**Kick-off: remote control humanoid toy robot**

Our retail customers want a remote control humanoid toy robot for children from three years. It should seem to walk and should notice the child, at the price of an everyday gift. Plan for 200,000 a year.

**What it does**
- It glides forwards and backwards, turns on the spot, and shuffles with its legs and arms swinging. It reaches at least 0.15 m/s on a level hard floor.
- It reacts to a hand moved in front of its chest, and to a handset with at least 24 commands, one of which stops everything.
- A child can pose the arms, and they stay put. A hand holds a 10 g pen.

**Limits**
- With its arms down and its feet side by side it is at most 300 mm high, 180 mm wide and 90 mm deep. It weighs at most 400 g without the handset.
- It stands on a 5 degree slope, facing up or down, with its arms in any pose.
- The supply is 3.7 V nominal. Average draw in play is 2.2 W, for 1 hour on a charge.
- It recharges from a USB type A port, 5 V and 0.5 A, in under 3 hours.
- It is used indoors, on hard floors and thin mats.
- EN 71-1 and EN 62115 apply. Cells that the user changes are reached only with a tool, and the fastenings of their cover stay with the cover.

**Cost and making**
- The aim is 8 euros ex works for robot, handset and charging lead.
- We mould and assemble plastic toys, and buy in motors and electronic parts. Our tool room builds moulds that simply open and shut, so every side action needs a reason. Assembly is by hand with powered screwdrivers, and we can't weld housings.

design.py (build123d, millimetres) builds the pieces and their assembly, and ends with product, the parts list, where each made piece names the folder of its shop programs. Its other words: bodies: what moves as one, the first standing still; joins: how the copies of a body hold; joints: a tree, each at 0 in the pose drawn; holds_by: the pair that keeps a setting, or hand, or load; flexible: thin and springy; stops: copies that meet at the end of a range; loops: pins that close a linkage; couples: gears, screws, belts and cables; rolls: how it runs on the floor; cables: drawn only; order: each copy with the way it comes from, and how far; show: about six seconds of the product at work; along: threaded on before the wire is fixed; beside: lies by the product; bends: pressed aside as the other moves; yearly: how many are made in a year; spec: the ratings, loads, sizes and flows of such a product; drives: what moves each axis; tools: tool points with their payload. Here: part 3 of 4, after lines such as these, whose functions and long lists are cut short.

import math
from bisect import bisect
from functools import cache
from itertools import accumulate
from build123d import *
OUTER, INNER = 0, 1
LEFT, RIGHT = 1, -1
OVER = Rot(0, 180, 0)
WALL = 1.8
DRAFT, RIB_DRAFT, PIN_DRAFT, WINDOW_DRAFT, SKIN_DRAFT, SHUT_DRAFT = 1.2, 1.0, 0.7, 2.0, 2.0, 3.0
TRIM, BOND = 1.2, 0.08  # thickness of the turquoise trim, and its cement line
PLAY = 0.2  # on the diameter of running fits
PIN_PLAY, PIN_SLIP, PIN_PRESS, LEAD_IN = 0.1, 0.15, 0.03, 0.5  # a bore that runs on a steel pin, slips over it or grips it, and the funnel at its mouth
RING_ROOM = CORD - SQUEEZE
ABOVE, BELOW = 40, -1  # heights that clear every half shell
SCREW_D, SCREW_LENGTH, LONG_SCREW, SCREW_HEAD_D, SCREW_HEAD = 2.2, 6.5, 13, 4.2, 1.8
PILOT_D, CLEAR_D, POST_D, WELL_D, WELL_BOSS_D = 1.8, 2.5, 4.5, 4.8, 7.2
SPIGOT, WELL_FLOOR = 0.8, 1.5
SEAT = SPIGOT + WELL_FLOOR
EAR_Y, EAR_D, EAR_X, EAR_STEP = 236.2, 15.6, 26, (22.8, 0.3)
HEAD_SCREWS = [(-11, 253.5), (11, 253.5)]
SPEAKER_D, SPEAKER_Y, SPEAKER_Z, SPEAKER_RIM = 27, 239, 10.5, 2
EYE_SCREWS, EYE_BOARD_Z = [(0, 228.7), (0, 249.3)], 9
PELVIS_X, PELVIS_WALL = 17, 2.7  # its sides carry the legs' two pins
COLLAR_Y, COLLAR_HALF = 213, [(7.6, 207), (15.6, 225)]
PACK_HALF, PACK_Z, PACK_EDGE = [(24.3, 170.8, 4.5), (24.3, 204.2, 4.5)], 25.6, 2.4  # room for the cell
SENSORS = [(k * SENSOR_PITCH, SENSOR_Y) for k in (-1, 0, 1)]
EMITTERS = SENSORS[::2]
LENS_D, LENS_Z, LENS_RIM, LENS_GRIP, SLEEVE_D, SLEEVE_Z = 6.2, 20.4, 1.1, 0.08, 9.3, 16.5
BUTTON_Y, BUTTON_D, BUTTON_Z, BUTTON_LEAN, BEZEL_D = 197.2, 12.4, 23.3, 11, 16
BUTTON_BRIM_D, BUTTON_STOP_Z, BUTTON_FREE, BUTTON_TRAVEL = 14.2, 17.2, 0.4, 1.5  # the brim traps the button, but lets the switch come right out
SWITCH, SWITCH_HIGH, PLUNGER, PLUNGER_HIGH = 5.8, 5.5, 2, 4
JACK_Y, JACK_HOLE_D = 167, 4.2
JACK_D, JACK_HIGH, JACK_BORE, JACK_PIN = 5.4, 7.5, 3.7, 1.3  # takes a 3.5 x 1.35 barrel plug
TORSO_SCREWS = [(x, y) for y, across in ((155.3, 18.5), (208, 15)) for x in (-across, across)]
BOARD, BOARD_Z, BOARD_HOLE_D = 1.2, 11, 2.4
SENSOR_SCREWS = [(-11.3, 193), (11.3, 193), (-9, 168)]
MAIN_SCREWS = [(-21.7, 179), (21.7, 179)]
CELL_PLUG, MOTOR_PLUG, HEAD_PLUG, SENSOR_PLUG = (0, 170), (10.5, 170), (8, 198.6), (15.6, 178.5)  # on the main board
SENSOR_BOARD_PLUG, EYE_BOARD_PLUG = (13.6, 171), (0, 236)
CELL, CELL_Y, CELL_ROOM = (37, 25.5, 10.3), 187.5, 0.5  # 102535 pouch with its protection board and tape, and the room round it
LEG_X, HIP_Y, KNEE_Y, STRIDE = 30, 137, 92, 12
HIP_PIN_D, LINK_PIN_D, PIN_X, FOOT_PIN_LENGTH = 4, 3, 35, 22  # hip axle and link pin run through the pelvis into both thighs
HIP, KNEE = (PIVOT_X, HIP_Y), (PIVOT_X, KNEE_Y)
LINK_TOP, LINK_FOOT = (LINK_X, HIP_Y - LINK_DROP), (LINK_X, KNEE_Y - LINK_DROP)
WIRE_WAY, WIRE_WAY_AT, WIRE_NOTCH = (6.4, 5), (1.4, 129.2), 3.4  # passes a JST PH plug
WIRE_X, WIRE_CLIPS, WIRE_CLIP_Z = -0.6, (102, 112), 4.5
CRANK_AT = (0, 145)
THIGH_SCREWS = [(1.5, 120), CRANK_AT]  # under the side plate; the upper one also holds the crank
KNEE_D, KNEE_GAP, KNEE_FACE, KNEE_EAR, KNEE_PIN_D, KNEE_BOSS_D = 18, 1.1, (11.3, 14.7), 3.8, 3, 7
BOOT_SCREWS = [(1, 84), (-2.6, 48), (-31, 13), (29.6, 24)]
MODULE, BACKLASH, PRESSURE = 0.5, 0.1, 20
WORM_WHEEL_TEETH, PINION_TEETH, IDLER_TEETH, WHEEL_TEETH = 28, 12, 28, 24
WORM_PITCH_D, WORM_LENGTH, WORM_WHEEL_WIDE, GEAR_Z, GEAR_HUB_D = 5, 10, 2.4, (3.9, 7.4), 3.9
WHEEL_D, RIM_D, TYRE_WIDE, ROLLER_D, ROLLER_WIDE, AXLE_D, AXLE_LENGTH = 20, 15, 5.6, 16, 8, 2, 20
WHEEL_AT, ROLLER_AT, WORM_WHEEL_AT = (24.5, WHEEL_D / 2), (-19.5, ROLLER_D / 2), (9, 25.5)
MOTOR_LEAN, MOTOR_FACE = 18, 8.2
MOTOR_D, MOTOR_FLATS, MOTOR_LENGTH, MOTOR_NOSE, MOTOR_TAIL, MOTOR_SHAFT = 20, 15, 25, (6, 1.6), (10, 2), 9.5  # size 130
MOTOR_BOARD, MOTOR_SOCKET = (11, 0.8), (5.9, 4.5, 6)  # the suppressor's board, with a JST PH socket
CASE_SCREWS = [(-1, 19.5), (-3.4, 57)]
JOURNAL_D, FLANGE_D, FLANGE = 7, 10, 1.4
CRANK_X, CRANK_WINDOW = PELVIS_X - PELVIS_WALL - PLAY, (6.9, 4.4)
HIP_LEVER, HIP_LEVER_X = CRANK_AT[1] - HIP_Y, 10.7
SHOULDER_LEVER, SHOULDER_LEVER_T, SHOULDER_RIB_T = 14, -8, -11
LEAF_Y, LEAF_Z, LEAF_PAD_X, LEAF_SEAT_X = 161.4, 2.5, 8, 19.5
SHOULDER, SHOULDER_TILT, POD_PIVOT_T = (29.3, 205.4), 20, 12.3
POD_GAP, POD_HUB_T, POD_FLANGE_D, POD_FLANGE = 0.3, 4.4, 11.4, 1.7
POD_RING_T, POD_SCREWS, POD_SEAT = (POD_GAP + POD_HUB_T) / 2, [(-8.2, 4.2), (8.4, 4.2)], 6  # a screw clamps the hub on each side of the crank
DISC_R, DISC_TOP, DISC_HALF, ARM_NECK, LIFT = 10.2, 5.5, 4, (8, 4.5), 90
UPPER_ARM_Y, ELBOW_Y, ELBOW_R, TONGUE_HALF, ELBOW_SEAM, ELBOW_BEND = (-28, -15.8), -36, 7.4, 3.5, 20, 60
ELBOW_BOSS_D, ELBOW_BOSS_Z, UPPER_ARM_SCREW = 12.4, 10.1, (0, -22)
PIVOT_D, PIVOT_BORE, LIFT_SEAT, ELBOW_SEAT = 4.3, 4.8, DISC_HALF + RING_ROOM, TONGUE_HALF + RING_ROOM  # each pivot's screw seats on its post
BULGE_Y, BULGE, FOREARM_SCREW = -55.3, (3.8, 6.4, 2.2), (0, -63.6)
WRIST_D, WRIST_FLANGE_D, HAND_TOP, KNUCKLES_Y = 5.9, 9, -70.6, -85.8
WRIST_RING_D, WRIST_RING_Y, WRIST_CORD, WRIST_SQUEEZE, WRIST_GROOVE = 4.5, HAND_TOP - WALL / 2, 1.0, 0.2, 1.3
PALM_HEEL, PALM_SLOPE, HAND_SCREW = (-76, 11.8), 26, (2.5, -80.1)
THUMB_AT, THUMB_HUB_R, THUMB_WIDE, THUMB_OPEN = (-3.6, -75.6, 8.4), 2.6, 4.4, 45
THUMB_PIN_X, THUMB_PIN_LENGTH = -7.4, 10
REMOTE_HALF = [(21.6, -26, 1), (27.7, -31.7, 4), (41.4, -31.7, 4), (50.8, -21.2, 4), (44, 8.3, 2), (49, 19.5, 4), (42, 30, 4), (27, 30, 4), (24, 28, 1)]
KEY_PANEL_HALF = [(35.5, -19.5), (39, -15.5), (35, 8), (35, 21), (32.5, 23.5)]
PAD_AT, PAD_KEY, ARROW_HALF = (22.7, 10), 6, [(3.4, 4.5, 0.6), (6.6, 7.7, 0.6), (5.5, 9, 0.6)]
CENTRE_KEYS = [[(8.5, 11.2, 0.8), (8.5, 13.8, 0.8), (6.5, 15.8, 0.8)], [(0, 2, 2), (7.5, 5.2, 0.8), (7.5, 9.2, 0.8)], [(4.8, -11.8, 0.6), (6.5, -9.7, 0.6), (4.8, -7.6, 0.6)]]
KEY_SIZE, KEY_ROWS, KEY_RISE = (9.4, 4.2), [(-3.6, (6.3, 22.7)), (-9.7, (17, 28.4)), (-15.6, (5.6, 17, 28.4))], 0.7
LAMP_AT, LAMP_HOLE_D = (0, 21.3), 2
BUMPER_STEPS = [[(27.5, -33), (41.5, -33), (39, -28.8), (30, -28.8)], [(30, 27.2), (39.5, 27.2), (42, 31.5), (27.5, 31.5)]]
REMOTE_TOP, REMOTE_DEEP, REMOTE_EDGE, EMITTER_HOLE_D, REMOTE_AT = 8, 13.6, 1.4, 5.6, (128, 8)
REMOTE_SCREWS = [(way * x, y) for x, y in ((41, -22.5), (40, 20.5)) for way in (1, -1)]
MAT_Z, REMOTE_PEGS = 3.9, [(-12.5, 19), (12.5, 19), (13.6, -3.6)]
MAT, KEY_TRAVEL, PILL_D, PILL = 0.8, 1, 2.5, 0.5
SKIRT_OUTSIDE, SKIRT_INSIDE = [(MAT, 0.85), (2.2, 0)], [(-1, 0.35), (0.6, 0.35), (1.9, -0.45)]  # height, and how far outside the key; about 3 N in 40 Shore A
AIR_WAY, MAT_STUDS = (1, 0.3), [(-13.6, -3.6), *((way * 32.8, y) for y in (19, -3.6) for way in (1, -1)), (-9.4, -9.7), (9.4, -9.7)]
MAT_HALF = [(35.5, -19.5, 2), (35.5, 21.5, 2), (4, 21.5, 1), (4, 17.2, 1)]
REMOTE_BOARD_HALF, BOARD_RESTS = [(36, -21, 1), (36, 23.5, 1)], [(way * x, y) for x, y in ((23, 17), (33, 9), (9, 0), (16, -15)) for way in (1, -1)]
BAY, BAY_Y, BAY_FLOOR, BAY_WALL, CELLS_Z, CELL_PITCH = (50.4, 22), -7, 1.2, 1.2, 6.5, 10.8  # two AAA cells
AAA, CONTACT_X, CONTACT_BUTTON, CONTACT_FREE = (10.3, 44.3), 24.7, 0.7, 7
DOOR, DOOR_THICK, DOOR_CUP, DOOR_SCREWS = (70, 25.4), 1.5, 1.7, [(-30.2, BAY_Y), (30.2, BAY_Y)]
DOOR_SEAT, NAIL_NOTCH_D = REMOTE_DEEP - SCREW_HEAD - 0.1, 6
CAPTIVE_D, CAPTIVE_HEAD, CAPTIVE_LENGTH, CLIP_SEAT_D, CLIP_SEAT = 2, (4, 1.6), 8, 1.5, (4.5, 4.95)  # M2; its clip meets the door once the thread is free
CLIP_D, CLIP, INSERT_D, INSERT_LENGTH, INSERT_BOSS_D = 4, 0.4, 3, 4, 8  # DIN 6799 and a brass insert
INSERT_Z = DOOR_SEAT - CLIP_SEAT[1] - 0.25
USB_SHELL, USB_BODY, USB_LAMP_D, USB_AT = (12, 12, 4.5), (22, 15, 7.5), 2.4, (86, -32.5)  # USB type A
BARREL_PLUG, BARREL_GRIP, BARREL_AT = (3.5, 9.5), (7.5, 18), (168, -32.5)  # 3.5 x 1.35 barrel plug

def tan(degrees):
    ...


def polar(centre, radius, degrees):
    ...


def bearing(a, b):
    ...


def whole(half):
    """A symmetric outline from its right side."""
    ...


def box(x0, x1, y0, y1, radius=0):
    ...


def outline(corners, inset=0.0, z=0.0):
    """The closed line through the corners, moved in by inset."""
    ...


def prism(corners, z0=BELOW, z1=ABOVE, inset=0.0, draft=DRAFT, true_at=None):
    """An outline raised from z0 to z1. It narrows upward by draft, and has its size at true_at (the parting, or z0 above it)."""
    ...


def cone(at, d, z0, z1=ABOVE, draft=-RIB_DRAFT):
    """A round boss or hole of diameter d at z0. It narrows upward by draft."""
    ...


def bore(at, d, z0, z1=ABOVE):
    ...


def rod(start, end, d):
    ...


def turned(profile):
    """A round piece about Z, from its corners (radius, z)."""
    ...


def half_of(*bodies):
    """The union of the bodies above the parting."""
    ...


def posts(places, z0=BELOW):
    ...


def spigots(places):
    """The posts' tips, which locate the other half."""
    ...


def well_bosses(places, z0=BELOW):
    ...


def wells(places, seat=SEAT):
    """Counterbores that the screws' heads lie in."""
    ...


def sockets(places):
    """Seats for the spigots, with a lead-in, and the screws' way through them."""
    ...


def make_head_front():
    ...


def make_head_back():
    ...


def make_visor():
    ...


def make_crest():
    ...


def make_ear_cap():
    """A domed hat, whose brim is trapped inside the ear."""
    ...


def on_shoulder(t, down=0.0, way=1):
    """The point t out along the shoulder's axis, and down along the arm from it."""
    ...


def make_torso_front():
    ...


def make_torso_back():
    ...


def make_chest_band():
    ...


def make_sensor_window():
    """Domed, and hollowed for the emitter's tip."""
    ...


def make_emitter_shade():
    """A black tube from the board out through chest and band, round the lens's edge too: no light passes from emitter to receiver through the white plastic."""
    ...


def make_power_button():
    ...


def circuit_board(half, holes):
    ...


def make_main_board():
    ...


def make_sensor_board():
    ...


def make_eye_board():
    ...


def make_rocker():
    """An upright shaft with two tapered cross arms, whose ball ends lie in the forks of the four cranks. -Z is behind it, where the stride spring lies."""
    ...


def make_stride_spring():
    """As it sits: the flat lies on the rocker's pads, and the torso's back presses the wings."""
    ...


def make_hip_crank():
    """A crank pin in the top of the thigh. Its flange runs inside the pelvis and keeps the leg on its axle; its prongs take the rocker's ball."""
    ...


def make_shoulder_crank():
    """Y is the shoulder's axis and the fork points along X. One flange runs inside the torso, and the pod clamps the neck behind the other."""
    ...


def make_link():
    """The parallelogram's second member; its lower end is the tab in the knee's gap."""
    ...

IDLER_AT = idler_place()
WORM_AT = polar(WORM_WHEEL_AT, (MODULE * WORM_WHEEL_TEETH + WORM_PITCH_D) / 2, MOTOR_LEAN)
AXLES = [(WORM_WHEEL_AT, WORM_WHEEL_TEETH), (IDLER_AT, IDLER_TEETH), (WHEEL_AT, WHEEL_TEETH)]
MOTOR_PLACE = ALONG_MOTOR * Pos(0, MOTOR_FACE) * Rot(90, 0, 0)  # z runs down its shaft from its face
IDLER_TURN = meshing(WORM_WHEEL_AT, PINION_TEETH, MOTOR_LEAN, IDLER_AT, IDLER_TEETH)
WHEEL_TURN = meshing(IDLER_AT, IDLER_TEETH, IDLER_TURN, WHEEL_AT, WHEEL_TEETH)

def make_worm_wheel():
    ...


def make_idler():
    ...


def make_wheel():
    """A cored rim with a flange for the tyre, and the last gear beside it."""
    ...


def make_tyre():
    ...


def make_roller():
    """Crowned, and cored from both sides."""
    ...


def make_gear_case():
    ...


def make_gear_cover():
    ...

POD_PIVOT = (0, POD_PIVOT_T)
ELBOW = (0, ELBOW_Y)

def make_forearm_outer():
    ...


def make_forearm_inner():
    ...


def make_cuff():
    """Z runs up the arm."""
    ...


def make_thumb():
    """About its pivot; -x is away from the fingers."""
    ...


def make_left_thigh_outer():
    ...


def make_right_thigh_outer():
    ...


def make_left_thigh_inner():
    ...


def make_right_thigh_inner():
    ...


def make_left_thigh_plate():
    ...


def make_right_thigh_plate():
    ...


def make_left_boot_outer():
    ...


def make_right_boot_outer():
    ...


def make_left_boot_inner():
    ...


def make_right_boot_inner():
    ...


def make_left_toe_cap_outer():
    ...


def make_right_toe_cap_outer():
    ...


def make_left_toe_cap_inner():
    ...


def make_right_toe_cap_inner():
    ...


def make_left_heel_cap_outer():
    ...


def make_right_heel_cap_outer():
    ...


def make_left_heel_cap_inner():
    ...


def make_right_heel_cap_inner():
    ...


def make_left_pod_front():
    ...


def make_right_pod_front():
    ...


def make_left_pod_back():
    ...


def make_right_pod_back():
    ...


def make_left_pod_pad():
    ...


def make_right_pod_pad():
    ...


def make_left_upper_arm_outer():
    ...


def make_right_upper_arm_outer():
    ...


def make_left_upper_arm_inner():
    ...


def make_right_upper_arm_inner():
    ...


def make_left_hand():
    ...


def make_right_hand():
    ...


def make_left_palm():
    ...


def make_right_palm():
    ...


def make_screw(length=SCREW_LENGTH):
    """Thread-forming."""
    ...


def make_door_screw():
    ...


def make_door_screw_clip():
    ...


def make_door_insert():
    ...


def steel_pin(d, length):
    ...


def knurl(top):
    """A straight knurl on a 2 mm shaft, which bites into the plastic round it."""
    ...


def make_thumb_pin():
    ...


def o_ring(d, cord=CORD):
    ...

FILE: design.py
def make_motor():
    """The can of a 130 motor with its bosses, and the board and socket on its tail; the shaft points along +Z from the face."""
    with BuildPart() as part:
        with BuildSketch():
            Circle(MOTOR_D / 2)
            Rectangle(MOTOR_FLATS, MOTOR_D, mode=Mode.INTERSECT)
        extrude(amount=-MOTOR_LENGTH)
        add([bore((0, 0), MOTOR_NOSE[0], 0, MOTOR_NOSE[1]), bore((0, 0), MOTOR_TAIL[0], -MOTOR_LENGTH - MOTOR_TAIL[1], -MOTOR_LENGTH)])
        tail, (wide, deep, high) = -MOTOR_LENGTH - MOTOR_TAIL[1], MOTOR_SOCKET
        add(bore((0, 0), MOTOR_BOARD[0], tail - MOTOR_BOARD[1], tail))
        with Locations((0, 0, tail - MOTOR_BOARD[1] - high / 2)):
            Box(deep, wide, high)
        with Locations((0, 0, tail - MOTOR_BOARD[1] - high)):
            Box(deep - 1, wide - 1, 2 * (high - 1.5), mode=Mode.SUBTRACT)
        add(bore((0, 0), AXLE_D + 0.04, -MOTOR_LENGTH, 3), mode=Mode.SUBTRACT)
    return part.part


def make_motor_shaft():
    with BuildPart() as part:
        add(bore((0, 0), AXLE_D, 0.1 - MOTOR_LENGTH, MOTOR_SHAFT))
        add(knurl(MOTOR_SHAFT - 2))
    return part.part


def make_worm():
    """Module 0.5, one start, right-handed; z = 0 is where it meshes."""
    lead, pitch = math.pi * MODULE, WORM_PITCH_D / 2
    root, tip, start = pitch - 1.25 * MODULE, pitch + MODULE, 2 - MOTOR_FACE
    half = lambda r: lead / 4 + 0.02 + (r - pitch) * tan(PRESSURE)
    with BuildPart() as groove:
        with BuildSketch(Plane.XZ):
            Polygon((root, -half(root)), (tip + 0.1, -half(tip + 0.1)), (tip + 0.1, half(tip + 0.1)), (root, half(root)), align=None)
        sweep(path=Edge.make_helix(lead, lead, pitch), is_frenet=True)
    with BuildPart() as part:
        add(bore((0, 0), 2 * tip, start, start + WORM_LENGTH).rotate(Axis.Z, 90))
        for k in range(-5, 3):
            add(Pos(0, 0, k * lead) * Rot(0, 0, 180) * groove.part, mode=Mode.SUBTRACT, clean=False)
        add(bore((0, 0), AXLE_D - 0.04, start - 1), mode=Mode.SUBTRACT, clean=False)
    return part.part


def make_speaker():
    """Mylar cone toward +Z, magnet behind."""
    radius = SPEAKER_D / 2
    return turned([(0, -5.5), (6.5, -5.5), (6.5, -3.2), (radius - 2, -SPEAKER_RIM), (radius, -SPEAKER_RIM), (radius, 0), (radius - 1.5, 0), (4, -1.4), (0, -0.6)])


def make_cell():
    with BuildPart() as part:
        Box(*CELL, align=(Align.CENTER, Align.CENTER, Align.MAX))
        fillet(part.edges(), 1.2)
    return part.part


def make_switch():
    with BuildPart() as part:
        Box(SWITCH, SWITCH, SWITCH_HIGH, align=(Align.CENTER, Align.CENTER, Align.MIN))
        with Locations((0, 0, 0.5)):
            Box(PLUNGER + 0.1, PLUNGER + 0.1, SWITCH_HIGH, align=(Align.CENTER, Align.CENTER, Align.MIN), mode=Mode.SUBTRACT)
    return part.part


def make_switch_plunger():
    with BuildPart() as part:
        with BuildSketch(Plane.XY.offset(0.5 + BUTTON_TRAVEL)):
            Rectangle(PLUNGER, PLUNGER)
        extrude(amount=SWITCH_HIGH + PLUNGER_HIGH - 0.5 - BUTTON_TRAVEL)
    return part.part


def make_charging_socket():
    radius, hole, pin = JACK_D / 2, JACK_BORE / 2, JACK_PIN / 2
    return turned([(0, 0), (radius, 0), (radius, JACK_HIGH), (hole, JACK_HIGH), (hole, 1), (pin, 1), (pin, JACK_HIGH - 1, 0.5), (0, JACK_HIGH - 1)])


def make_usb_plug():
    """It lies on the floor, with its lamp up and its lead toward +X."""
    long, wide, high = USB_BODY
    with BuildPart() as part:
        Box(long, wide, high, align=(Align.MIN, Align.CENTER, Align.MIN))
        fillet(part.edges(), 1.5)
        with Locations((0, 0, high / 2)):
            Box(*USB_SHELL, align=(Align.MAX, Align.CENTER, Align.CENTER))
        with Locations((-1, 0, high / 2 + 1)):
            Box(USB_SHELL[0], USB_SHELL[1] - 0.8, 1.8, align=(Align.MAX, Align.CENTER, Align.CENTER), mode=Mode.SUBTRACT)
        add(bore((long / 2, 0), USB_LAMP_D, high - 1, high + 0.3))
    return part.part


def make_barrel_plug():
    """Its lead leaves along -Z."""
    (d, length), (grip, grip_length) = BARREL_PLUG, BARREL_GRIP
    return turned([(0, -grip_length), (2, -grip_length), (grip / 2, 4 - grip_length), (grip / 2, 0, 0.8), (d / 2, 0), (d / 2, length, 0.4), (JACK_PIN / 2 + 0.03, length), (JACK_PIN / 2 + 0.03, 2), (0, 2)])


# Remote control: z = 0 is the parting, and the keys look up

def key_outlines():
    """Two five-way pads, two keys between them, and three rows below."""
    keys = [whole(half) for half in CENTRE_KEYS]
    for way in (1, -1):
        x, y = way * PAD_AT[0], PAD_AT[1]
        keys.append(box(x - PAD_KEY / 2, x + PAD_KEY / 2, y - PAD_KEY / 2, y + PAD_KEY / 2, 0.8))
        keys += [[(*polar((x, y), math.hypot(u, v), turn + bearing((0, 0), (u, v))), r) for u, v, r in whole(ARROW_HALF)] for turn in (0, 90, 180, 270)]
        keys += [box(way * x - KEY_SIZE[0] / 2, way * x + KEY_SIZE[0] / 2, y - KEY_SIZE[1] / 2, y + KEY_SIZE[1] / 2, 0.8) for y, places in KEY_ROWS for x in places]
    return keys


@cache
def remote_form(depth, inset=0.0):
    top, edge = depth - inset, REMOTE_EDGE - inset / 2
    levels = [(BELOW, -tan(SKIN_DRAFT)), (top - edge, (top - edge) * tan(SKIN_DRAFT)), (top, top * tan(SKIN_DRAFT) + edge)]
    return Solid.make_loft([outline(whole(REMOTE_HALF), inset + lean, z) for z, lean in levels], ruled=True)


def emitter_notch():
    return rod((0, REMOTE_BOARD_HALF[-1][1] - 1, 0), (0, REMOTE_HALF[-1][1] + 2, 0), EMITTER_HOLE_D)


def key_holes():
    return [*(prism(key, MAT_Z, REMOTE_TOP + 1, -PLAY, -DRAFT, REMOTE_TOP - WALL) for key in key_outlines()), bore(LAMP_AT, LAMP_HOLE_D, MAT_Z, REMOTE_TOP + 1)]


def make_remote_top():
    pegs = [cone(at, BOARD_HOLE_D - 0.2, MAT_Z - BOARD - 0.5) for at in REMOTE_PEGS]
    pegs += [cone(at, d, MAT_Z + MAT) for places, d in ((REMOTE_PEGS, 3.2), (MAT_STUDS, 2)) for at in places]  # they hold the mat on the board
    steps = [[(way * x, y) for x, y in step[::way]] for step in BUMPER_STEPS for way in (1, -1)]
    with BuildPart() as part:
        add(half_of(remote_form(REMOTE_TOP)))
        add([remote_form(REMOTE_TOP, WALL).cut(*posts(REMOTE_SCREWS), *pegs), emitter_notch()], mode=Mode.SUBTRACT)
        add(spigots(REMOTE_SCREWS))
        add([prism(corners, REMOTE_TOP - 0.5, REMOTE_TOP + 1, draft=-30) for corners in (whole(KEY_PANEL_HALF), *steps)], mode=Mode.SUBTRACT)
        add(key_holes(), mode=Mode.SUBTRACT)
    return part.part


def cell_bay(inset=0.0, z0=BAY_FLOOR):
    return prism(box(-BAY[0] / 2, BAY[0] / 2, BAY_Y - BAY[1] / 2, BAY_Y + BAY[1] / 2, 1), z0, REMOTE_DEEP + 1, inset, -RIB_DRAFT, BAY_FLOOR)


def door_seat(inset=0.0):
    """The rebate for the door, a notch for its gate and a fingernail, and the recesses for its two screw cups."""
    under = REMOTE_DEEP - DOOR_THICK + inset
    rebate = prism(box(-DOOR[0] / 2, DOOR[0] / 2, BAY_Y - DOOR[1] / 2, BAY_Y + DOOR[1] / 2, 2), under, REMOTE_DEEP + 1, inset - 0.15, -RIB_DRAFT)
    notch = cone((0, BAY_Y + DOOR[1] / 2), NAIL_NOTCH_D - 2 * inset, under)
    return [rebate + notch, *(cone(at, WELL_BOSS_D + 0.3 - 2 * inset, under - DOOR_CUP - 0.05) for at in DOOR_SCREWS)]


def insert_seats():
    """Room for each door screw's clip, and below it the hole that the insert is sunk into."""
    hole, floor = (INSERT_D - PIN_PRESS) / 2, INSERT_Z - INSERT_LENGTH - 1
    seat = turned([(0, floor), (hole, floor), (hole, INSERT_Z), (CLIP_D / 2 + 0.3, INSERT_Z), (CLIP_D / 2 + 0.4, REMOTE_DEEP), (0, REMOTE_DEEP)])
    return [Pos(*at) * seat for at in DOOR_SCREWS]


def make_remote_bottom():
    walls = [cell_bay(-BAY_WALL, 0), *door_seat(-BAY_WALL), *(cone(at, INSERT_BOSS_D, INSERT_Z - INSERT_LENGTH - 2.2) for at in DOOR_SCREWS)]
    long = BAY[0] / 2 - CONTACT_X + CONTACT_FREE + 0.7  # passes a contact's spring at its free length
    windows = [prism(box(x - long / 2, x + long / 2, BAY_Y - BAY[1] / 2 + 0.6, BAY_Y + BAY[1] / 2 - 0.6), BELOW, 3, draft=0) for x in ((BAY[0] - long) / 2, (long - BAY[0]) / 2)]
    with BuildPart() as part:
        add(half_of(remote_form(REMOTE_DEEP)))
        add([remote_form(REMOTE_DEEP, WALL).cut(*well_bosses(REMOTE_SCREWS), *walls), emitter_notch()], mode=Mode.SUBTRACT)
        add([cone(at, 2.4, BOARD - MAT_Z, REMOTE_DEEP - WALL / 2) for at in BOARD_RESTS])
        for hollows in ([cell_bay()], door_seat(), windows, wells(REMOTE_SCREWS), sockets(REMOTE_SCREWS), insert_seats()):
            add(hollows, mode=Mode.SUBTRACT)
    return part.part


def make_cell_door():
    under = REMOTE_DEEP - DOOR_THICK
    with BuildPart() as part:
        add(prism(box(-DOOR[0] / 2, DOOR[0] / 2, BAY_Y - DOOR[1] / 2, BAY_Y + DOOR[1] / 2, 2), under, REMOTE_DEEP))
        add([cone(at, WELL_BOSS_D, under - DOOR_CUP, under) for at in DOOR_SCREWS])
        add(wells(DOOR_SCREWS, DOOR_SEAT), mode=Mode.SUBTRACT)
        add([bore(at, CAPTIVE_D + PLAY, 0) for at in DOOR_SCREWS], mode=Mode.SUBTRACT)
    return part.part


def key_centres():
    return [tuple(Face(outline(key)).center())[:2] for key in key_outlines()]


def skirt(key, levels):
    """A key's outline, lofted through (height above the board, how far outside the key)."""
    return Solid.make_loft([outline(key, -out, MAT_Z + z) for z, out in levels], ruled=True)


def air_ways():
    """Grooves under the mat, which join every key's chamber to its edge."""
    half, reach = AIR_WAY[0] / 2, MAT_HALF[0][0] + 1
    lines = [box(-reach, reach, y - half, y + half) for y in (PAD_AT[1], *(y for y, _ in KEY_ROWS))]
    lines += [box(x - half, x + half, KEY_ROWS[0][0], PAD_AT[1] + PAD_KEY) for x in (-PAD_AT[0], PAD_AT[0])] + [box(-half, half, KEY_ROWS[0][0], CENTRE_KEYS[0][1][1])]
    return [prism(line, MAT_Z - 1, MAT_Z + AIR_WAY[1], draft=0) for line in lines]


def make_keypad():
    """Each key stands on a sloping skirt that snaps over, and carries its pill clear of the board's pads until it is pressed."""
    with BuildPart() as part:
        add(prism(whole(MAT_HALF), MAT_Z, MAT_Z + MAT))
        add([skirt(key, [*SKIRT_OUTSIDE, (REMOTE_TOP + KEY_RISE - MAT_Z, -0.08)]) for key in key_outlines()])
        add([skirt(key, SKIRT_INSIDE) for key in key_outlines()], mode=Mode.SUBTRACT)
        add([bore(at, PILL_D, MAT_Z + KEY_TRAVEL + PILL, REMOTE_TOP - 1) for at in key_centres()])
        add([bore(at, BOARD_HOLE_D, 0) for at in REMOTE_PEGS], mode=Mode.SUBTRACT)
        for way in air_ways():
            add(way, mode=Mode.SUBTRACT)
    return part.part


def make_key_pill():
    return turned(box(0, PILL_D / 2, 0, PILL))


def make_remote_board():
    """It lies with its parts down."""
    return circuit_board(REMOTE_BOARD_HALF, [(-x, y) for x, y in REMOTE_PEGS])


def contact(reach, d0, d1):
    """A plate on a solder foot, with a button or a conical spring toward -X. The board is z = 0."""
    high = MAT_Z - BOARD + CELLS_Z
    with BuildPart() as part:
        with BuildSketch(Plane.XZ):
            Polygon((-3, 0), (0.3, 0), (0.3, high + 4), (0, high + 4), (0, 0.3), (-3, 0.3), align=None)
        extrude(amount=3.5, both=True)
        add(Solid.make_cone(d0 / 2, d1 / 2, reach, Plane((0, 0, high), z_dir=(-1, 0, 0))))
    return part.part


def make_plus_contact():
    return contact(CONTACT_BUTTON, 4, 2.5)


def make_minus_contact():
    return contact(2 * CONTACT_X - AAA[1] - CONTACT_BUTTON, 6.5, 4)


def make_aaa_cell():
    radius, length = AAA[0] / 2, AAA[1]
    return turned([(0, 0), (radius, 0, 0.5), (radius, length - 1.2, 0.5), (1.85, length - 1.2), (1.85, length), (0, length)])


# Places

SIDES = (LEFT, RIGHT)
FACING = Plane.XZ.location  # front halves of head and torso
BEHIND = FACING * OVER
COS, SIN = math.cos(math.radians(SHOULDER_TILT)), math.sin(math.radians(SHOULDER_TILT))
LEG = {s: Plane.YZ.offset(s * LEG_X).location for s in SIDES}
SHOULDER_AT = {s: Plane((s * SHOULDER[0], 0, SHOULDER[1]), x_dir=(s * SIN, 0, -COS), z_dir=(0, -s, 0)).location for s in SIDES}
ARM = {s: Plane((SHOULDER_AT[s] * Pos(POD_PIVOT)).position, x_dir=(0, 1, 0), z_dir=(COS, 0, s * SIN)).location for s in SIDES}
REMOTE = Pos(*REMOTE_AT, REMOTE_DEEP)
REMOTE_UNDER = REMOTE * OVER
CELL_LINES = [REMOTE_UNDER * Pos(0, BAY_Y + s * CELL_PITCH / 2) * Rot(0, 0, 90 - 90 * s) for s in SIDES]  # x runs toward each cell's plus
OUT = {LEFT: Location(), RIGHT: OVER}  # turns z outward on a limb


def on_side(frame, s, at, z, inward=False):
    """A place on a limb, z out from its parting, looking outward or inward."""
    return frame[s] * Pos(*at, s * z) * OUT[-s if inward else s]

def along_back(s, x, y, z):
    """A place on the hand's inner half, looking to the back."""
    return ARM[s] * Pos(x, y, -s * z) * Rot(0, 90, 0)


if __name__ == "__main__":
    screw, long_screw, axle, foot_pin = make_screw(), make_screw(LONG_SCREW), steel_pin(AXLE_D, AXLE_LENGTH), steel_pin(LINK_PIN_D, FOOT_PIN_LENGTH)
    knee_pin, link_pin, thumb_pin = steel_pin(KNEE_PIN_D, sum(KNEE_FACE) + 4), steel_pin(LINK_PIN_D, 2 * PIN_X), make_thumb_pin()
    door_screw, door_clip, door_insert, pill = make_door_screw(), make_door_screw_clip(), make_door_insert(), make_key_pill()
    ear_cap, lens, hip_crank, link, shoulder_crank = make_ear_cap(), make_sensor_window(), make_hip_crank(), make_link(), make_shoulder_crank()
    gear_case, gear_cover, motor, motor_shaft, worm = make_gear_case(), make_gear_cover(), make_motor(), make_motor_shaft(), make_worm()
    worm_wheel, idler, wheel, tyre, roller = make_worm_wheel(), make_idler(), make_wheel(), make_tyre(), make_roller()
    forearm_outer, forearm_inner, cuff, thumb = make_forearm_outer(), make_forearm_inner(), make_cuff(), make_thumb()
    shoulder_ring, pivot_ring, wrist_ring, thumb_ring = o_ring(JOURNAL_D), o_ring(POST_D), o_ring(WRIST_RING_D, WRIST_CORD), o_ring(AXLE_D)
    shade, plus_contact, minus_contact, aaa_cell = make_emitter_shade(), make_plus_contact(), make_minus_contact(), make_aaa_cell()
    assembly = Compound(children=[
        FACING * make_torso_front(),  # Torso front-1
        BEHIND * make_torso_back(),  # Torso back-1
        FACING * make_chest_band(),  # Chest band-1
        *[FACING * Pos(*at, LENS_Z) * lens for at in SENSORS],  # Sensor window
        FACING * Pos(0, BUTTON_Y) * make_power_button(),  # Power button-1
        FACING * Pos(0, 0, BOARD_Z - BOARD) * make_sensor_board(),  # Sensor board-1
        *[FACING * Pos(*at, BOARD_Z) * shade for at in EMITTERS],  # Emitter shade
        FACING * Pos(*SENSORS[1], BOARD_Z) * shade,  # Receiver shade-1
        FACING * Pos(0, BUTTON_Y, BOARD_Z) * make_switch(),  # Power switch-1
        FACING * Pos(0, BUTTON_Y, BOARD_Z) * make_switch_plunger(),  # Switch plunger-1
        FACING * Pos(0, JACK_Y, BOARD_Z) * make_charging_socket(),  # Charging socket-1
        *[FACING * Pos(*at, BOARD_Z - BOARD) * OVER * screw for at in SENSOR_SCREWS],  # Sensor board screw
        BEHIND * Pos(0, 0, BOARD_Z) * OVER * make_main_board(),  # Main board-1
        *[BEHIND * Pos(*at, BOARD_Z - BOARD) * OVER * screw for at in MAIN_SCREWS],  # Main board screw
        BEHIND * Pos(0, CELL_Y, PACK_Z - WALL - BOND) * make_cell(),  # Cell-1
        *[BEHIND * Pos(*at, SEAT) * screw for at in TORSO_SCREWS],  # Torso screw
        FACING * make_rocker(),  # Rocker-1
        BEHIND * Pos(0, LEAF_Y, LEAF_Z) * make_stride_spring(),  # Stride spring-1
        Pos(-PIN_X, *HIP) * Rot(0, 90, 0) * steel_pin(HIP_PIN_D, 2 * PIN_X),  # Hip axle-1
        Pos(-PIN_X, *LINK_TOP) * Rot(0, 90, 0) * link_pin,  # Link pin-1
        FACING * make_head_front(),  # Head front-1
        BEHIND * make_head_back(),  # Head back-1
        FACING * make_visor(),  # Visor-1
        FACING * make_crest(),  # Crest-1
        *[Pos(s * (EAR_X - WALL - TRIM - 0.1), 0, EAR_Y) * Rot(0, 90 * s, 0) * ear_cap for s in SIDES],  # Ear cap
        FACING * Pos(0, 0, EYE_BOARD_Z - BOARD) * make_eye_board(),  # Eye board-1
        *[FACING * Pos(*at, EYE_BOARD_Z - BOARD) * OVER * screw for at in EYE_SCREWS],  # Eye board screw
        BEHIND * Pos(0, SPEAKER_Y, SPEAKER_Z) * make_speaker(),  # Speaker-1
        *[BEHIND * Pos(*at, SEAT) * screw for at in HEAD_SCREWS],  # Head screw
        LEG[LEFT] * make_left_thigh_outer(),  # Left thigh outer-1
        LEG[LEFT] * make_left_thigh_inner(),  # Left thigh inner-1
        LEG[LEFT] * make_left_thigh_plate(),  # Left thigh plate-1
        LEG[RIGHT] * make_right_thigh_outer(),  # Right thigh outer-1
        LEG[RIGHT] * make_right_thigh_inner(),  # Right thigh inner-1
        LEG[RIGHT] * make_right_thigh_plate(),  # Right thigh plate-1
        *[on_side(LEG, s, THIGH_SCREWS[0], SEAT) * screw for s in SIDES],  # Thigh screw
        *[on_side(LEG, s, CRANK_AT, CRANK_X - LEG_X) * hip_crank for s in SIDES],  # Hip crank
        *[on_side(LEG, s, CRANK_AT, SEAT) * long_screw for s in SIDES],  # Hip screw
        *[LEG[s] * link for s in SIDES],  # Link
        *[on_side(LEG, s, KNEE, -KNEE_FACE[INNER] - 2) * knee_pin for s in SIDES],  # Knee pin
        *[LEG[s] * Pos(*LINK_FOOT, -FOOT_PIN_LENGTH / 2) * foot_pin for s in SIDES],  # Link foot pin
        LEG[LEFT] * make_left_boot_outer(),  # Left boot outer-1
        LEG[LEFT] * make_left_boot_inner(),  # Left boot inner-1
        LEG[RIGHT] * make_right_boot_outer(),  # Right boot outer-1
        LEG[RIGHT] * make_right_boot_inner(),  # Right boot inner-1
        *[on_side(LEG, s, at, -SEAT, True) * screw for s in SIDES for at in BOOT_SCREWS],  # Boot screw
        LEG[LEFT] * make_left_toe_cap_outer(),  # Left toe cap outer-1
        LEG[LEFT] * make_left_toe_cap_inner(),  # Left toe cap inner-1
        LEG[RIGHT] * make_right_toe_cap_outer(),  # Right toe cap outer-1
        LEG[RIGHT] * make_right_toe_cap_inner(),  # Right toe cap inner-1
        LEG[LEFT] * make_left_heel_cap_outer(),  # Left heel cap outer-1
        LEG[LEFT] * make_left_heel_cap_inner(),  # Left heel cap inner-1
        LEG[RIGHT] * make_right_heel_cap_outer(),  # Right heel cap outer-1
        LEG[RIGHT] * make_right_heel_cap_inner(),  # Right heel cap inner-1
        *[LEG[s] * gear_case for s in SIDES],  # Gear case
        *[LEG[s] * gear_cover for s in SIDES],  # Gear cover
        *[LEG[s] * Pos(*at, SEAT) * screw for s in SIDES for at in CASE_SCREWS],  # Gear case screw
        *[LEG[s] * MOTOR_PLACE * motor for s in SIDES],  # Motor
        *[LEG[s] * MOTOR_PLACE * motor_shaft for s in SIDES],  # Motor shaft
        *[LEG[s] * MOTOR_PLACE * Pos(0, 0, MOTOR_FACE) * worm for s in SIDES],  # Worm
        *[LEG[s] * Pos(*WORM_WHEEL_AT) * Rot(0, 0, MOTOR_LEAN) * worm_wheel for s in SIDES],  # Worm wheel
        *[LEG[s] * Pos(*IDLER_AT) * Rot(0, 0, IDLER_TURN) * idler for s in SIDES],  # Idler gear
        *[LEG[s] * Pos(*WHEEL_AT) * Rot(0, 0, WHEEL_TURN) * wheel for s in SIDES],  # Wheel
        *[LEG[s] * Pos(*WHEEL_AT) * tyre for s in SIDES],  # Tyre
        *[LEG[s] * Pos(*at, -AXLE_LENGTH / 2) * axle for s in SIDES for at, _ in AXLES],  # Gear pin
        *[LEG[s] * Pos(*ROLLER_AT) * roller for s in SIDES],  # Roller
        *[LEG[s] * Pos(*ROLLER_AT, -AXLE_LENGTH / 2) * axle for s in SIDES],  # Roller axle
        *[SHOULDER_AT[s] * shoulder_crank for s in SIDES],  # Shoulder crank
        *[SHOULDER_AT[s] * Pos(0, POD_RING_T) * Rot(-90, 0, 0) * shoulder_ring for s in SIDES],  # Shoulder friction ring
        SHOULDER_AT[LEFT] * make_left_pod_front(),  # Left pod front-1
        SHOULDER_AT[LEFT] * make_left_pod_back(),  # Left pod back-1
        SHOULDER_AT[LEFT] * make_left_pod_pad(),  # Left pod pad-1
        SHOULDER_AT[RIGHT] * make_right_pod_front(),  # Right pod front-1
        SHOULDER_AT[RIGHT] * make_right_pod_back(),  # Right pod back-1
        SHOULDER_AT[RIGHT] * make_right_pod_pad(),  # Right pod pad-1
        *[on_side(SHOULDER_AT, s, POD_PIVOT, RING_ROOM / 2 - LIFT_SEAT) * pivot_ring for s in SIDES],  # Lift friction ring
        *[on_side(SHOULDER_AT, s, POD_PIVOT, -LIFT_SEAT - SEAT, True) * screw for s in SIDES],  # Pod screw
        *[on_side(SHOULDER_AT, s, at, -POD_SEAT, True) * long_screw for s in SIDES for at in POD_SCREWS],  # Pod hub screw
        ARM[LEFT] * make_left_upper_arm_outer(),  # Left upper arm outer-1
        ARM[LEFT] * make_left_upper_arm_inner(),  # Left upper arm inner-1
        ARM[RIGHT] * make_right_upper_arm_outer(),  # Right upper arm outer-1
        ARM[RIGHT] * make_right_upper_arm_inner(),  # Right upper arm inner-1
        *[on_side(ARM, s, UPPER_ARM_SCREW, -SEAT, True) * screw for s in SIDES],  # Upper arm screw
        *[on_side(ARM, s, ELBOW, RING_ROOM / 2 - ELBOW_SEAT) * pivot_ring for s in SIDES],  # Elbow friction ring
        *[on_side(ARM, s, ELBOW, -ELBOW_SEAT - WELL_FLOOR, True) * screw for s in SIDES],  # Elbow screw
        *[ARM[s] * OUT[s] * forearm_outer for s in SIDES],  # Forearm outer
        *[ARM[s] * OUT[-s] * forearm_inner for s in SIDES],  # Forearm inner
        *[on_side(ARM, s, FOREARM_SCREW, -SEAT, True) * screw for s in SIDES],  # Forearm screw
        *[ARM[s] * Rot(-90, 0, 0) * cuff for s in SIDES],  # Cuff
        *[ARM[s] * Pos(0, WRIST_RING_Y) * Rot(-90, 0, 0) * wrist_ring for s in SIDES],  # Wrist friction ring
        ARM[LEFT] * make_left_hand(),  # Left hand-1
        ARM[LEFT] * make_left_palm(),  # Left palm-1
        ARM[RIGHT] * make_right_hand(),  # Right hand-1
        ARM[RIGHT] * make_right_palm(),  # Right palm-1
        *[on_side(ARM, s, HAND_SCREW, -SEAT, True) * screw for s in SIDES],  # Hand screw
        *[along_back(s, *THUMB_AT) * OUT[-s] * thumb for s in SIDES],  # Thumb
        *[along_back(s, *THUMB_AT) * Pos(0, 0, (THUMB_WIDE + RING_ROOM) / 2) * thumb_ring for s in SIDES],  # Thumb friction ring
        *[along_back(s, THUMB_PIN_X, *THUMB_AT[1:]) * thumb_pin for s in SIDES],  # Thumb pin
        REMOTE * make_remote_top(),  # Remote top-1
        REMOTE * make_keypad(),  # Keypad-1
        *[REMOTE * Pos(*at, MAT_Z + KEY_TRAVEL) * pill for at in key_centres()],  # Key pill
        REMOTE_UNDER * Pos(0, 0, -MAT_Z) * make_remote_board(),  # Remote board-1
        *[line * Pos(CONTACT_X, 0, BOARD - MAT_Z) * plus_contact for line in CELL_LINES],  # Plus contact
        *[line * Pos(-CONTACT_X, 0, BOARD - MAT_Z) * Rot(0, 0, 180) * minus_contact for line in CELL_LINES],  # Minus contact
        *[line * Pos(CONTACT_X - CONTACT_BUTTON - AAA[1], 0, CELLS_Z) * Rot(0, 90, 0) * aaa_cell for line in CELL_LINES],  # AAA cell
        REMOTE_UNDER * make_remote_bottom(),  # Remote bottom-1
        *[REMOTE_UNDER * Pos(*at, SEAT) * screw for at in REMOTE_SCREWS],  # Remote screw
        REMOTE_UNDER * make_cell_door(),  # Cell door-1
        *[REMOTE_UNDER * Pos(*at, DOOR_SEAT) * door_screw for at in DOOR_SCREWS],  # Door screw
        *[REMOTE_UNDER * Pos(*at, DOOR_SEAT - CLIP_SEAT[1]) * door_clip for at in DOOR_SCREWS],  # Door screw clip
        *[REMOTE_UNDER * Pos(*at, INSERT_Z) * door_insert for at in DOOR_SCREWS],  # Door insert
        Pos(*USB_AT) * make_usb_plug(),  # USB plug-1
        Pos(*BARREL_AT, BARREL_GRIP[0] / 2) * Rot(0, 90, 0) * make_barrel_plug(),  # Barrel plug-1
    ])


# The product

WHITE, TURQUOISE, DARK, NATURAL = "#f2f2f4 plastic", "#10a0bc plastic", "#2c2e32 plastic", "#ecece6 plastic"
WORD, NUMBER = {LEFT: "Left", RIGHT: "Right"}, {LEFT: 1, RIGHT: 2}
SHOULDER_POSE, HOOK_ANGLE = 150, 35
X, Y, Z = Vector(1, 0, 0), Vector(0, 1, 0), Vector(0, 0, 1)


def made(material, finish, *names):
    return {name: {"folder": name.lower().replace(" ", "_"), "material": material, "finish": finish} for name in names}


def handed(*names):
    return [f"{WORD[s]} {name}" for name in names for s in SIDES]


def of(s, *names):
    """The copies of these pieces on one side. A name in small letters is a handed piece; (name, n) has n copies a side."""
    copies = []
    for name in names:
        name, count = name if isinstance(name, tuple) else (name, 1)
        copies += [f"{WORD[s]} {name}-1"] if name[0].islower() else [f"{name}-{(NUMBER[s] - 1) * count + k + 1}" for k in range(count)]
    return copies


def every(name, places):
    return [f"{name}-{k + 1}" for k in range(len(places))]


def point(frame, *at):
    return list((frame * Pos(*at)).position)


def way(frame, *direction):
    return list((frame * Pos(*direction)).position - frame.position)


def put(copies, coming_from, travel=30):
    return {"put": copies, "from": list(coming_from), "travel": travel}


def limb(s):
    """Bodies, joints, couplings and order of assembly of one side."""
    side, leg, pod, arm = WORD[s].lower(), LEG[s], SHOULDER_AT[s], ARM[s]
    name = lambda word: f"{side} {word}"
    hinge = lambda word, on, moves, at, axis, **more: {"name": name(word), "type": "hinge", "on": on if on == "torso" else name(on), "moves": name(moves), "at": at, "axis": list(axis), **more}
    outward, up, shoulder = Vector(way(arm, 0, 0, s)), Vector(way(arm, 0, 1, 0)), way(pod, 0, s, 0)
    bodies = {name("thigh"): of(s, "thigh outer", "thigh inner", "thigh plate", "Thigh screw", "Hip crank", "Hip screw"),
              name("link"): of(s, "Link"),
              name("boot"): of(s, "boot outer", "boot inner", ("Boot screw", 4), "toe cap outer", "toe cap inner", "heel cap outer", "heel cap inner", "Knee pin", "Link foot pin",
                               "Gear case", "Gear cover", ("Gear case screw", 2), "Motor", ("Gear pin", 3), "Roller axle"),
              name("rotor"): of(s, "Motor shaft", "Worm"), name("worm wheel"): of(s, "Worm wheel"), name("idler"): of(s, "Idler gear"),
              name("wheel"): of(s, "Wheel", "Tyre"), name("roller"): of(s, "Roller"),
              name("crank"): of(s, "Shoulder crank", "Shoulder friction ring"),
              name("pod"): of(s, "pod front", "pod back", "pod pad", "Lift friction ring", "Pod screw", ("Pod hub screw", 2)),
              name("upper arm"): of(s, "upper arm outer", "upper arm inner", "Upper arm screw", "Elbow friction ring", "Elbow screw"),
              name("forearm"): of(s, "Forearm outer", "Forearm inner", "Forearm screw", "Cuff", "Wrist friction ring"),
              name("hand"): of(s, "hand", "palm", "Hand screw", "Thumb pin", "Thumb friction ring"), name("thumb"): of(s, "Thumb")}
    joins = [[*of(s, a, b), how] for a, b, how in [
        ("thigh plate", "thigh outer", "glue"), ("toe cap outer", "boot outer", "glue"), ("toe cap inner", "boot inner", "glue"), ("heel cap outer", "boot outer", "glue"),
        ("heel cap inner", "boot inner", "glue"), ("pod pad", "pod front", "glue"), ("Cuff", "Forearm outer", "glue"), ("Worm", "Motor shaft", "press"), ("Tyre", "Wheel", "press"), ("Thumb pin", "palm", "press"),
        ("Knee pin", "boot outer", "press"), ("Link foot pin", "boot outer", "press"), ("Roller axle", "boot outer", "press")]]
    joins += [[pin, *of(s, "Gear case"), "press"] for pin in of(s, ("Gear pin", 3))]
    joints = [hinge("hip", "torso", "thigh", point(leg, *HIP), X, range=[-STRIDE, STRIDE], holds_by=["Stride spring-1", "Rocker-1"]),  # short pulses of the two wheels open the stride, and the spring shuts it
              hinge("knee", "thigh", "boot", point(leg, *KNEE), X),
              hinge("link", "torso", "link", point(leg, *LINK_TOP), X),
              hinge("wheel", "boot", "wheel", point(leg, *WHEEL_AT), X),
              hinge("idler", "boot", "idler", point(leg, *IDLER_AT), X),
              hinge("worm wheel", "boot", "worm wheel", point(leg, *WORM_WHEEL_AT), X),
              hinge("rotor", "boot", "rotor", point(leg, *WORM_AT), way(leg * MOTOR_PLACE, 0, 0, 1)),
              hinge("roller", "boot", "roller", point(leg, *ROLLER_AT), X),
              hinge("shoulder swing", "torso", "crank", point(pod, 0, -WALL / 2), shoulder),
              hinge("shoulder pose", "crank", "pod", point(pod, 0, POD_HUB_T / 2), shoulder, range=[-SHOULDER_POSE, SHOULDER_POSE], holds_by=of(s, "pod back", "Shoulder friction ring")),
              hinge("arm lift", "pod", "upper arm", point(arm, 0, 0), -s * Y, range=[0, LIFT], holds_by=of(s, "upper arm outer", "Lift friction ring")),
              hinge("elbow", "upper arm", "forearm", point(arm, *ELBOW), way(arm, 0, 0, -1), range=[0, ELBOW_BEND], holds_by=of(s, "Forearm inner", "Elbow friction ring")),
              hinge("wrist", "forearm", "hand", point(arm, 0, HAND_TOP - WALL / 2), s * up, holds_by=of(s, "palm", "Wrist friction ring")),
              hinge("thumb", "hand", "thumb", point(arm, *THUMB_AT[:2], -s * THUMB_AT[2]), s * Y, range=[0, THUMB_OPEN], holds_by=of(s, "Thumb", "Thumb friction ring"))]
    stops = [{"joint": name(joint), "at": at, "between": pair} for joint, ends, pair in [
        ("hip", (-STRIDE, STRIDE), [*of(s, "thigh inner"), "Link pin-1"]), ("arm lift", (0, LIFT), of(s, "upper arm outer", "pod front")),
        ("elbow", (0, ELBOW_BEND), of(s, "Forearm outer", "upper arm outer")), ("thumb", (0, THUMB_OPEN), of(s, "Thumb", "palm"))] for at in ends]
    stops += [{"joint": name("shoulder pose"), "at": at, "between": [*of(s, "upper arm inner"), head]} for at, head in ((-SHOULDER_POSE, "Head front-1"), (SHOULDER_POSE, "Head back-1"))]
    loops = [{"between": [name("link"), name("boot")], "at": point(leg, *LINK_FOOT), "axis": list(X)}]
    stride = {"follows": "rocker", "drive": name("hip"), "ratio": -HIP_LEVER / HIP_LEVER_X, "between": ["Rocker-1", *of(s, "Hip crank")]} if s == LEFT else {
        "follows": name("hip"), "drive": "rocker", "ratio": HIP_LEVER_X / HIP_LEVER, "between": [*of(s, "Hip crank"), "Rocker-1"]}
    couples = [stride,
               {"follows": name("shoulder swing"), "drive": "rocker", "ratio": s * on_shoulder(SHOULDER_LEVER_T, SHOULDER_LEVER)[0] / SHOULDER_LEVER, "between": [*of(s, "Shoulder crank"), "Rocker-1"]},
               {"follows": name("idler"), "drive": name("wheel"), "ratio": -WHEEL_TEETH / IDLER_TEETH, "between": of(s, "Idler gear", "Wheel")},
               {"follows": name("worm wheel"), "drive": name("idler"), "ratio": -IDLER_TEETH / PINION_TEETH, "between": of(s, "Worm wheel", "Idler gear")},
               {"follows": name("rotor"), "drive": name("worm wheel"), "ratio": WORM_WHEEL_TEETH, "between": of(s, "Worm", "Worm wheel")}]
    group = lambda word, *steps: {"group": name(word), "steps": list(steps)}
    ready = lambda word: [f"@{name(word)}"]
    out = s * X
    groups = [
        group("motor", {"put": of(s, "Motor", "Motor shaft")}, put(of(s, "Worm"), way(leg * MOTOR_PLACE, 0, 0, 1), 15)),
        group("wheel", {"put": of(s, "Wheel")}, put(of(s, "Tyre"), -X, 15)),
        group("gearbox", {"put": of(s, "Gear case")}, put(of(s, ("Gear pin", 3)), X), put(ready("motor"), X), put(of(s, "Worm wheel"), X), put(ready("wheel"), X),
              put(of(s, "Idler gear"), X), put(of(s, "Gear cover"), X), put(of(s, ("Gear case screw", 2)), X)),
        group("thigh", {"put": of(s, "thigh inner")}, put(of(s, "Hip crank"), -out), put(of(s, "Link"), out), put(of(s, "thigh outer"), out),
              put(of(s, "Thigh screw", "Hip screw"), out), put(of(s, "thigh plate"), out)),
        group("leg", {"put": of(s, "boot outer")}, put(of(s, "Knee pin", "Link foot pin", "Roller axle"), -out, 40), put(ready("gearbox"), -out, 40), put(of(s, "Roller"), -out), put(ready("thigh"), -out, 50),
              put(of(s, "boot inner"), -out, 60), put(of(s, ("Boot screw", 4)), -out), put(of(s, "toe cap inner", "heel cap inner"), -out), put(of(s, "toe cap outer", "heel cap outer"), out)),
        group("palm", {"put": of(s, "palm")}, put(of(s, "Thumb friction ring"), -outward), put(of(s, "Thumb"), -outward), put(of(s, "Thumb pin"), Y)),
        group("forearm", {"put": of(s, "Forearm outer")}, put(of(s, "Forearm inner"), -outward), put(of(s, "Forearm screw"), -outward), put(of(s, "Cuff"), -up),
              {"put": of(s, "Wrist friction ring"), "in_place": "opened"}, put(of(s, "hand"), outward, 40), put(ready("palm"), -outward), put(of(s, "Hand screw"), -outward)),
        group("upper arm", {"put": of(s, "upper arm outer")}, put(ready("forearm"), -outward, 40), put(of(s, "Elbow friction ring"), -outward),
              put(of(s, "upper arm inner"), -outward), put(of(s, "Upper arm screw", "Elbow screw"), -outward)),
        group("crank", {"put": of(s, "Shoulder crank")}, {"put": of(s, "Shoulder friction ring"), "in_place": "opened"}),
        group("arm", {"put": of(s, "pod front")}, put(of(s, "pod pad"), -Y), put(ready("crank"), Y), put(ready("upper arm"), Y, 40), put(of(s, "Lift friction ring"), Y),
              put(of(s, "pod back"), Y), put(of(s, "Pod screw", ("Pod hub screw", 2)), Y))]
    # The arm's fork is hooked over the rocker's ball, and its crank is then swung down into the chest's half bearings
    hook = {"put": ready("arm"), "turn": {"at": point(pod, SHOULDER_LEVER, SHOULDER_LEVER_T), "axis": shoulder, "angle": -HOOK_ANGLE}, "path": [list((up + Y * tan(HOOK_ANGLE)) * 7), [0, 100, 0]]}
    return {"bodies": bodies, "joins": joins, "joints": joints, "stops": stops, "loops": loops, "couples": couples, "order": groups, "hook": [hook]}


LIMBS = {s: limb(s) for s in SIDES}


def both(key):
    return [*LIMBS[LEFT][key], *LIMBS[RIGHT][key]]


WIRE, FINE_WIRE = 0.9, 0.7  # 28 and 30 AWG
PLUG_Y, FINE_PLUG_Y = BOARD_Z - BOARD - 2.4, BOARD_Z - BOARD - 1.5  # where the leads enter the main board's sockets


def lead(d, colour, *stations):
    """A wire through its stations, each (body, point, direction)."""
    return {"d": d, "finish": f"{colour} rubber", "through": [[body, list(at), list(Vector(heading).normalized())] for body, at, heading in stations]}


def bent(body, d, *corners):
    """Stations along straight runs from corner to corner, with each corner rounded to a little over three diameters."""
    points, radius = [Vector(corner) for corner in corners], 3.4 * d
    ways = [(b - a).normalized() for a, b in zip(points, points[1:])]
    stations = [(points[0], ways[0])]
    for corner, a, b in zip(points[1:], ways, ways[1:]):
        half = math.radians(a.get_angle(b)) / 2
        middle = [(corner + (b - a).normalized() * (radius / math.cos(half) - radius), a + b)] if half > 0.5 else []
        stations += [(corner - a * radius * math.tan(half), a), *middle, (corner + b * radius * math.tan(half), b)]
    stations.append((points[-1], ways[-1]))
    return [(body, at, heading) for (at, heading), (following, _) in zip(stations, [*stations[1:], (Vector(), None)]) if (following - at).length > 0.5]


def motor_lead(s, pole):
    """A lead with a plug at each end: up ahead of the knee's pin, through the thigh's clips and its way under the hip, and round a spare loop in the pelvis."""
    boot, thigh, b = f"{WORD[s].lower()} boot", f"{WORD[s].lower()} thigh", s * pole * WIRE * 0.56
    motor, knee_x, clip_x, plug_x, (way_y, way_z) = LEG[s] * MOTOR_PLACE, s * (LEG_X + 1.5 + b), s * (LEG_X - WIRE_CLIP_Z - 1.5 + b), s * MOTOR_PLUG[0], WIRE_WAY_AT
    socket = point(motor, 0, pole, -MOTOR_LENGTH - MOTOR_TAIL[1] - MOTOR_BOARD[1] - MOTOR_SOCKET[2])
    return lead(WIRE, "red" if pole > 0 else "black", (boot, socket, way(motor, 0, 0, -1)), (boot, (knee_x, -3.1, 81), Z), (boot, (knee_x, -3, 86), (0, 0.1, 1)),
                *bent(thigh, WIRE, (clip_x, WIRE_X, WIRE_CLIPS[0] - 1), (clip_x, WIRE_X, WIRE_CLIPS[1] + 2), (clip_x, -2.4, 121), (clip_x, way_y, way_z + b), (s * (PELVIS_X + 2.6), way_y, way_z + b)),
                *bent("torso", WIRE, (s * (PELVIS_X - 2.6), way_y, LINK_TOP[1] + b), (plug_x, way_y, LINK_TOP[1] + b), (plug_x, 7.8 - b, LINK_TOP[1] + 2 + b), (plug_x, 7.8 - b, 154),
                      (s * 2.8, 8.6 - b, 154), (s * 2.8, 9.4 - b, 145), (plug_x, 10.2 - b, 145), (plug_x, 10.2 - b, 155)), ("torso", (plug_x + pole, PLUG_Y, MOTOR_PLUG[1] - 6.2), Z))


def cell_lead(pin, colour):
    """From the protection board at the cell's end, down behind the main board and round its lower edge."""
    x, behind, low = CELL_PLUG[0] + 2 * pin, BOARD_Z + 2.5, CELL_PLUG[1] - 10.4
    return lead(WIRE, colour, *bent("torso", WIRE, (14.7 + pin, behind + 0.4, CELL_Y - CELL[1] / 2), (14.7 + pin, behind, 167.3 - pin), (x, behind, 167.3 - pin), (x, behind, low),
                                    (x, PLUG_Y, low), (x, PLUG_Y, CELL_PLUG[1] - 6.2)))


def sensor_lead(pin):
    """One of seven cores, round the sensor board's edge and through a spare fold."""
    (x0, z0), (x1, z1), front = SENSOR_BOARD_PLUG, SENSOR_PLUG, -BOARD_Z - 1.5
    corners = [(x0 + 2.6, front, z0), (x0 + 7, front, z0), (x0 + 7, -7.1, z0), (4.5, -7.1, (z0 + z1) / 2), (4.5, -2.3, (z0 + z1) / 2), (x1 + 9, -2.3, z1), (x1 + 9, 2.5, z1), (x1, 2.5, z1),
               (x1, BOARD_Z - BOARD - 4.3, z1)]
    return lead(FINE_WIRE, "grey", *bent("torso", FINE_WIRE, *((x, y, z + pin) for x, y, z in corners)))


def head_lead(s, pin, colour, *ends):
    """Through a spare loop beside the rocker's upper bearing, and up through the neck."""
    x, top, ahead, neck = s * HEAD_PLUG[0] + pin, HEAD_PLUG[1] + 5.7, s * pin / 2 - 5.6, (s * 1.4 + pin * 0.8, s * pin / 2 - 1)
    return lead(FINE_WIRE, colour, *bent("torso", FINE_WIRE, (x, FINE_PLUG_Y, HEAD_PLUG[1] + 2.6), (x, FINE_PLUG_Y, top), (x, 3.5, top), (x, 3.5, 194.5), (x, ahead, 194.5),
                                         (x, ahead, 208), (*neck, 208), (*neck, COLLAR_Y + 5)), *(("torso", at, heading) for at, heading in ends))


def charging_lead(d=2.5, radius=9, turns=4):
    """Coiled between its plugs."""
    centre, height = (REMOTE_AT[0], USB_AT[1] + 3.2), BARREL_GRIP[0] / 2
    coil = [("torso", (*polar(centre, radius, 45 * k - 90), d / 2 + (d + 0.1) * k / 8), (*polar((0, 0), 1, 45 * k), 0.05)) for k in range(8 * turns + 1)]
    return lead(d, "white", ("torso", (USB_AT[0] + USB_BODY[0], USB_AT[1], USB_BODY[2] / 2), X), *coil, ("torso", (BARREL_AT[0] - BARREL_GRIP[1], BARREL_AT[1], height), X))


# Every lead to the main board is 30 mm or more over length, so that it is plugged in with the back held clear of the chest
LEADS = [*(motor_lead(s, pole) for s in SIDES for pole in (1, -1)),
         *(cell_lead(pin, colour) for pin, colour in ((-1, "red"), (0, "black"), (1, "white"))),
         *(sensor_lead(pin) for pin in range(-3, 4)),
         *(head_lead(LEFT, pin, "yellow", ((2 + 2 * pin, SPEAKER_Z - 2.6, SPEAKER_Y - 9.5), (0, 1, 1))) for pin in (-0.5, 0.5)),
         *(head_lead(RIGHT, pin, "blue", ((1.25 * pin, 2.5, EYE_BOARD_PLUG[1] - 5), Z), ((1.25 * pin, BOARD + 4.2 - EYE_BOARD_Z, EYE_BOARD_PLUG[1]), -Y)) for pin in (-1, 0, 1)),
         charging_lead()]


def arms(pose=0, lift=0, elbow=0, wrist=0, thumb=0):
    return {f"{WORD[s].lower()} {joint}": value for s in SIDES for joint, value in (("shoulder pose", pose), ("arm lift", lift), ("elbow", elbow), ("wrist", s * wrist), ("thumb", thumb))}


MOTOR = "130 brushed DC motor 3.7 V 10000 rpm with knurled shaft, 100 nF suppressor and JST PH socket"
CHARGING_LEAD = "USB charging lead 5 V 0.5 A with charge lamp, type A to 3.5 x 1.35 barrel plug"
PUSH_SWITCH = "latching push switch 5.8 x 5.8, 30 V 0.1 A"
CONTACTS = every("Plus contact", SIDES) + every("Minus contact", SIDES)
SHADES, LENSES, PILLS = ["Emitter shade-1", "Receiver shade-1", "Emitter shade-2"], every("Sensor window", SENSORS), every("Key pill", key_outlines())

product = {
    "name": "Remote control humanoid toy robot",
    "yearly": 200000,
    "pieces": {
        **made("ABS", WHITE, "Torso front", "Torso back", "Head front", "Head back", "Forearm outer", "Forearm inner", "Thumb", "Remote top", "Remote bottom", "Cell door",
               *handed("thigh outer", "thigh inner", "boot outer", "boot inner", "pod front", "pod back", "upper arm outer", "upper arm inner", "hand", "palm")),
        **made("ABS", TURQUOISE, "Chest band", "Crest", "Ear cap", "Cuff", *handed("thigh plate", "toe cap outer", "toe cap inner", "heel cap outer", "heel cap inner", "pod pad")),
        **made("ABS", "#55585e plastic", "Power button"),
        **made("ABS", DARK, "Gear case", "Gear cover"),
        **made("PC", "#101014 plastic", "Visor", "Sensor window"),  # smoked: they pass the eyes' light and infrared
        **made("acetal (POM)", NATURAL, "Rocker", "Hip crank", "Shoulder crank", "Link", "Worm wheel", "Idler gear", "Wheel"),
        **made("acetal (POM)", DARK, "Roller"),
        **made("TPE", "black rubber", "Tyre", "Emitter shade"),
        "Receiver shade": {"folder": "emitter_shade", "material": "TPE", "finish": "black rubber"},
        "Stride spring": {"folder": "stride_spring", "material": "stainless spring steel 301", "finish": "stainless steel", "flexible": True},
        **made("FR4", "green", "Main board", "Sensor board", "Eye board", "Remote board"),
        **made("silicone", "#e6e6e8 plastic", "Keypad"),
        "Key pill": {"bought": f"conductive carbon pill {PILL_D} x {PILL}, under 100 ohm", "material": "silicone", "finish": "black rubber", "grams": 0.003},
        **{f"{name} screw": {"bought": f"TAPPING {SCREW_D}x{SCREW_LENGTH}"} for name in (
            "Torso", "Sensor board", "Main board", "Eye board", "Head", "Thigh", "Boot", "Gear case", "Pod", "Upper arm", "Elbow", "Forearm", "Hand", "Remote")},
        **{f"{name} screw": {"bought": f"TAPPING {SCREW_D}x{LONG_SCREW}"} for name in ("Hip", "Pod hub")},
        "Door screw": {"bought": f"captive pan head screw M{CAPTIVE_D} x {CAPTIVE_LENGTH}, with a {CLIP_SEAT_D} groove for its clip", "material": "steel", "finish": "nickel", "grams": 0.27,
                       "threads": [{"male": True, "d": CAPTIVE_D, "pitch": 0.4, "from": [0, 0, -CLIP_SEAT[1]], "to": [0, 0, -CAPTIVE_LENGTH]}]},
        "Door screw clip": {"bought": f"DIN6799 {CLIP_SEAT_D}"},
        "Door insert": {"bought": f"INSERT M{CAPTIVE_D}x{INSERT_LENGTH}"},
        **{name: {"bought": f"ISO2338 {AXLE_D}x{AXLE_LENGTH}"} for name in ("Gear pin", "Roller axle")},
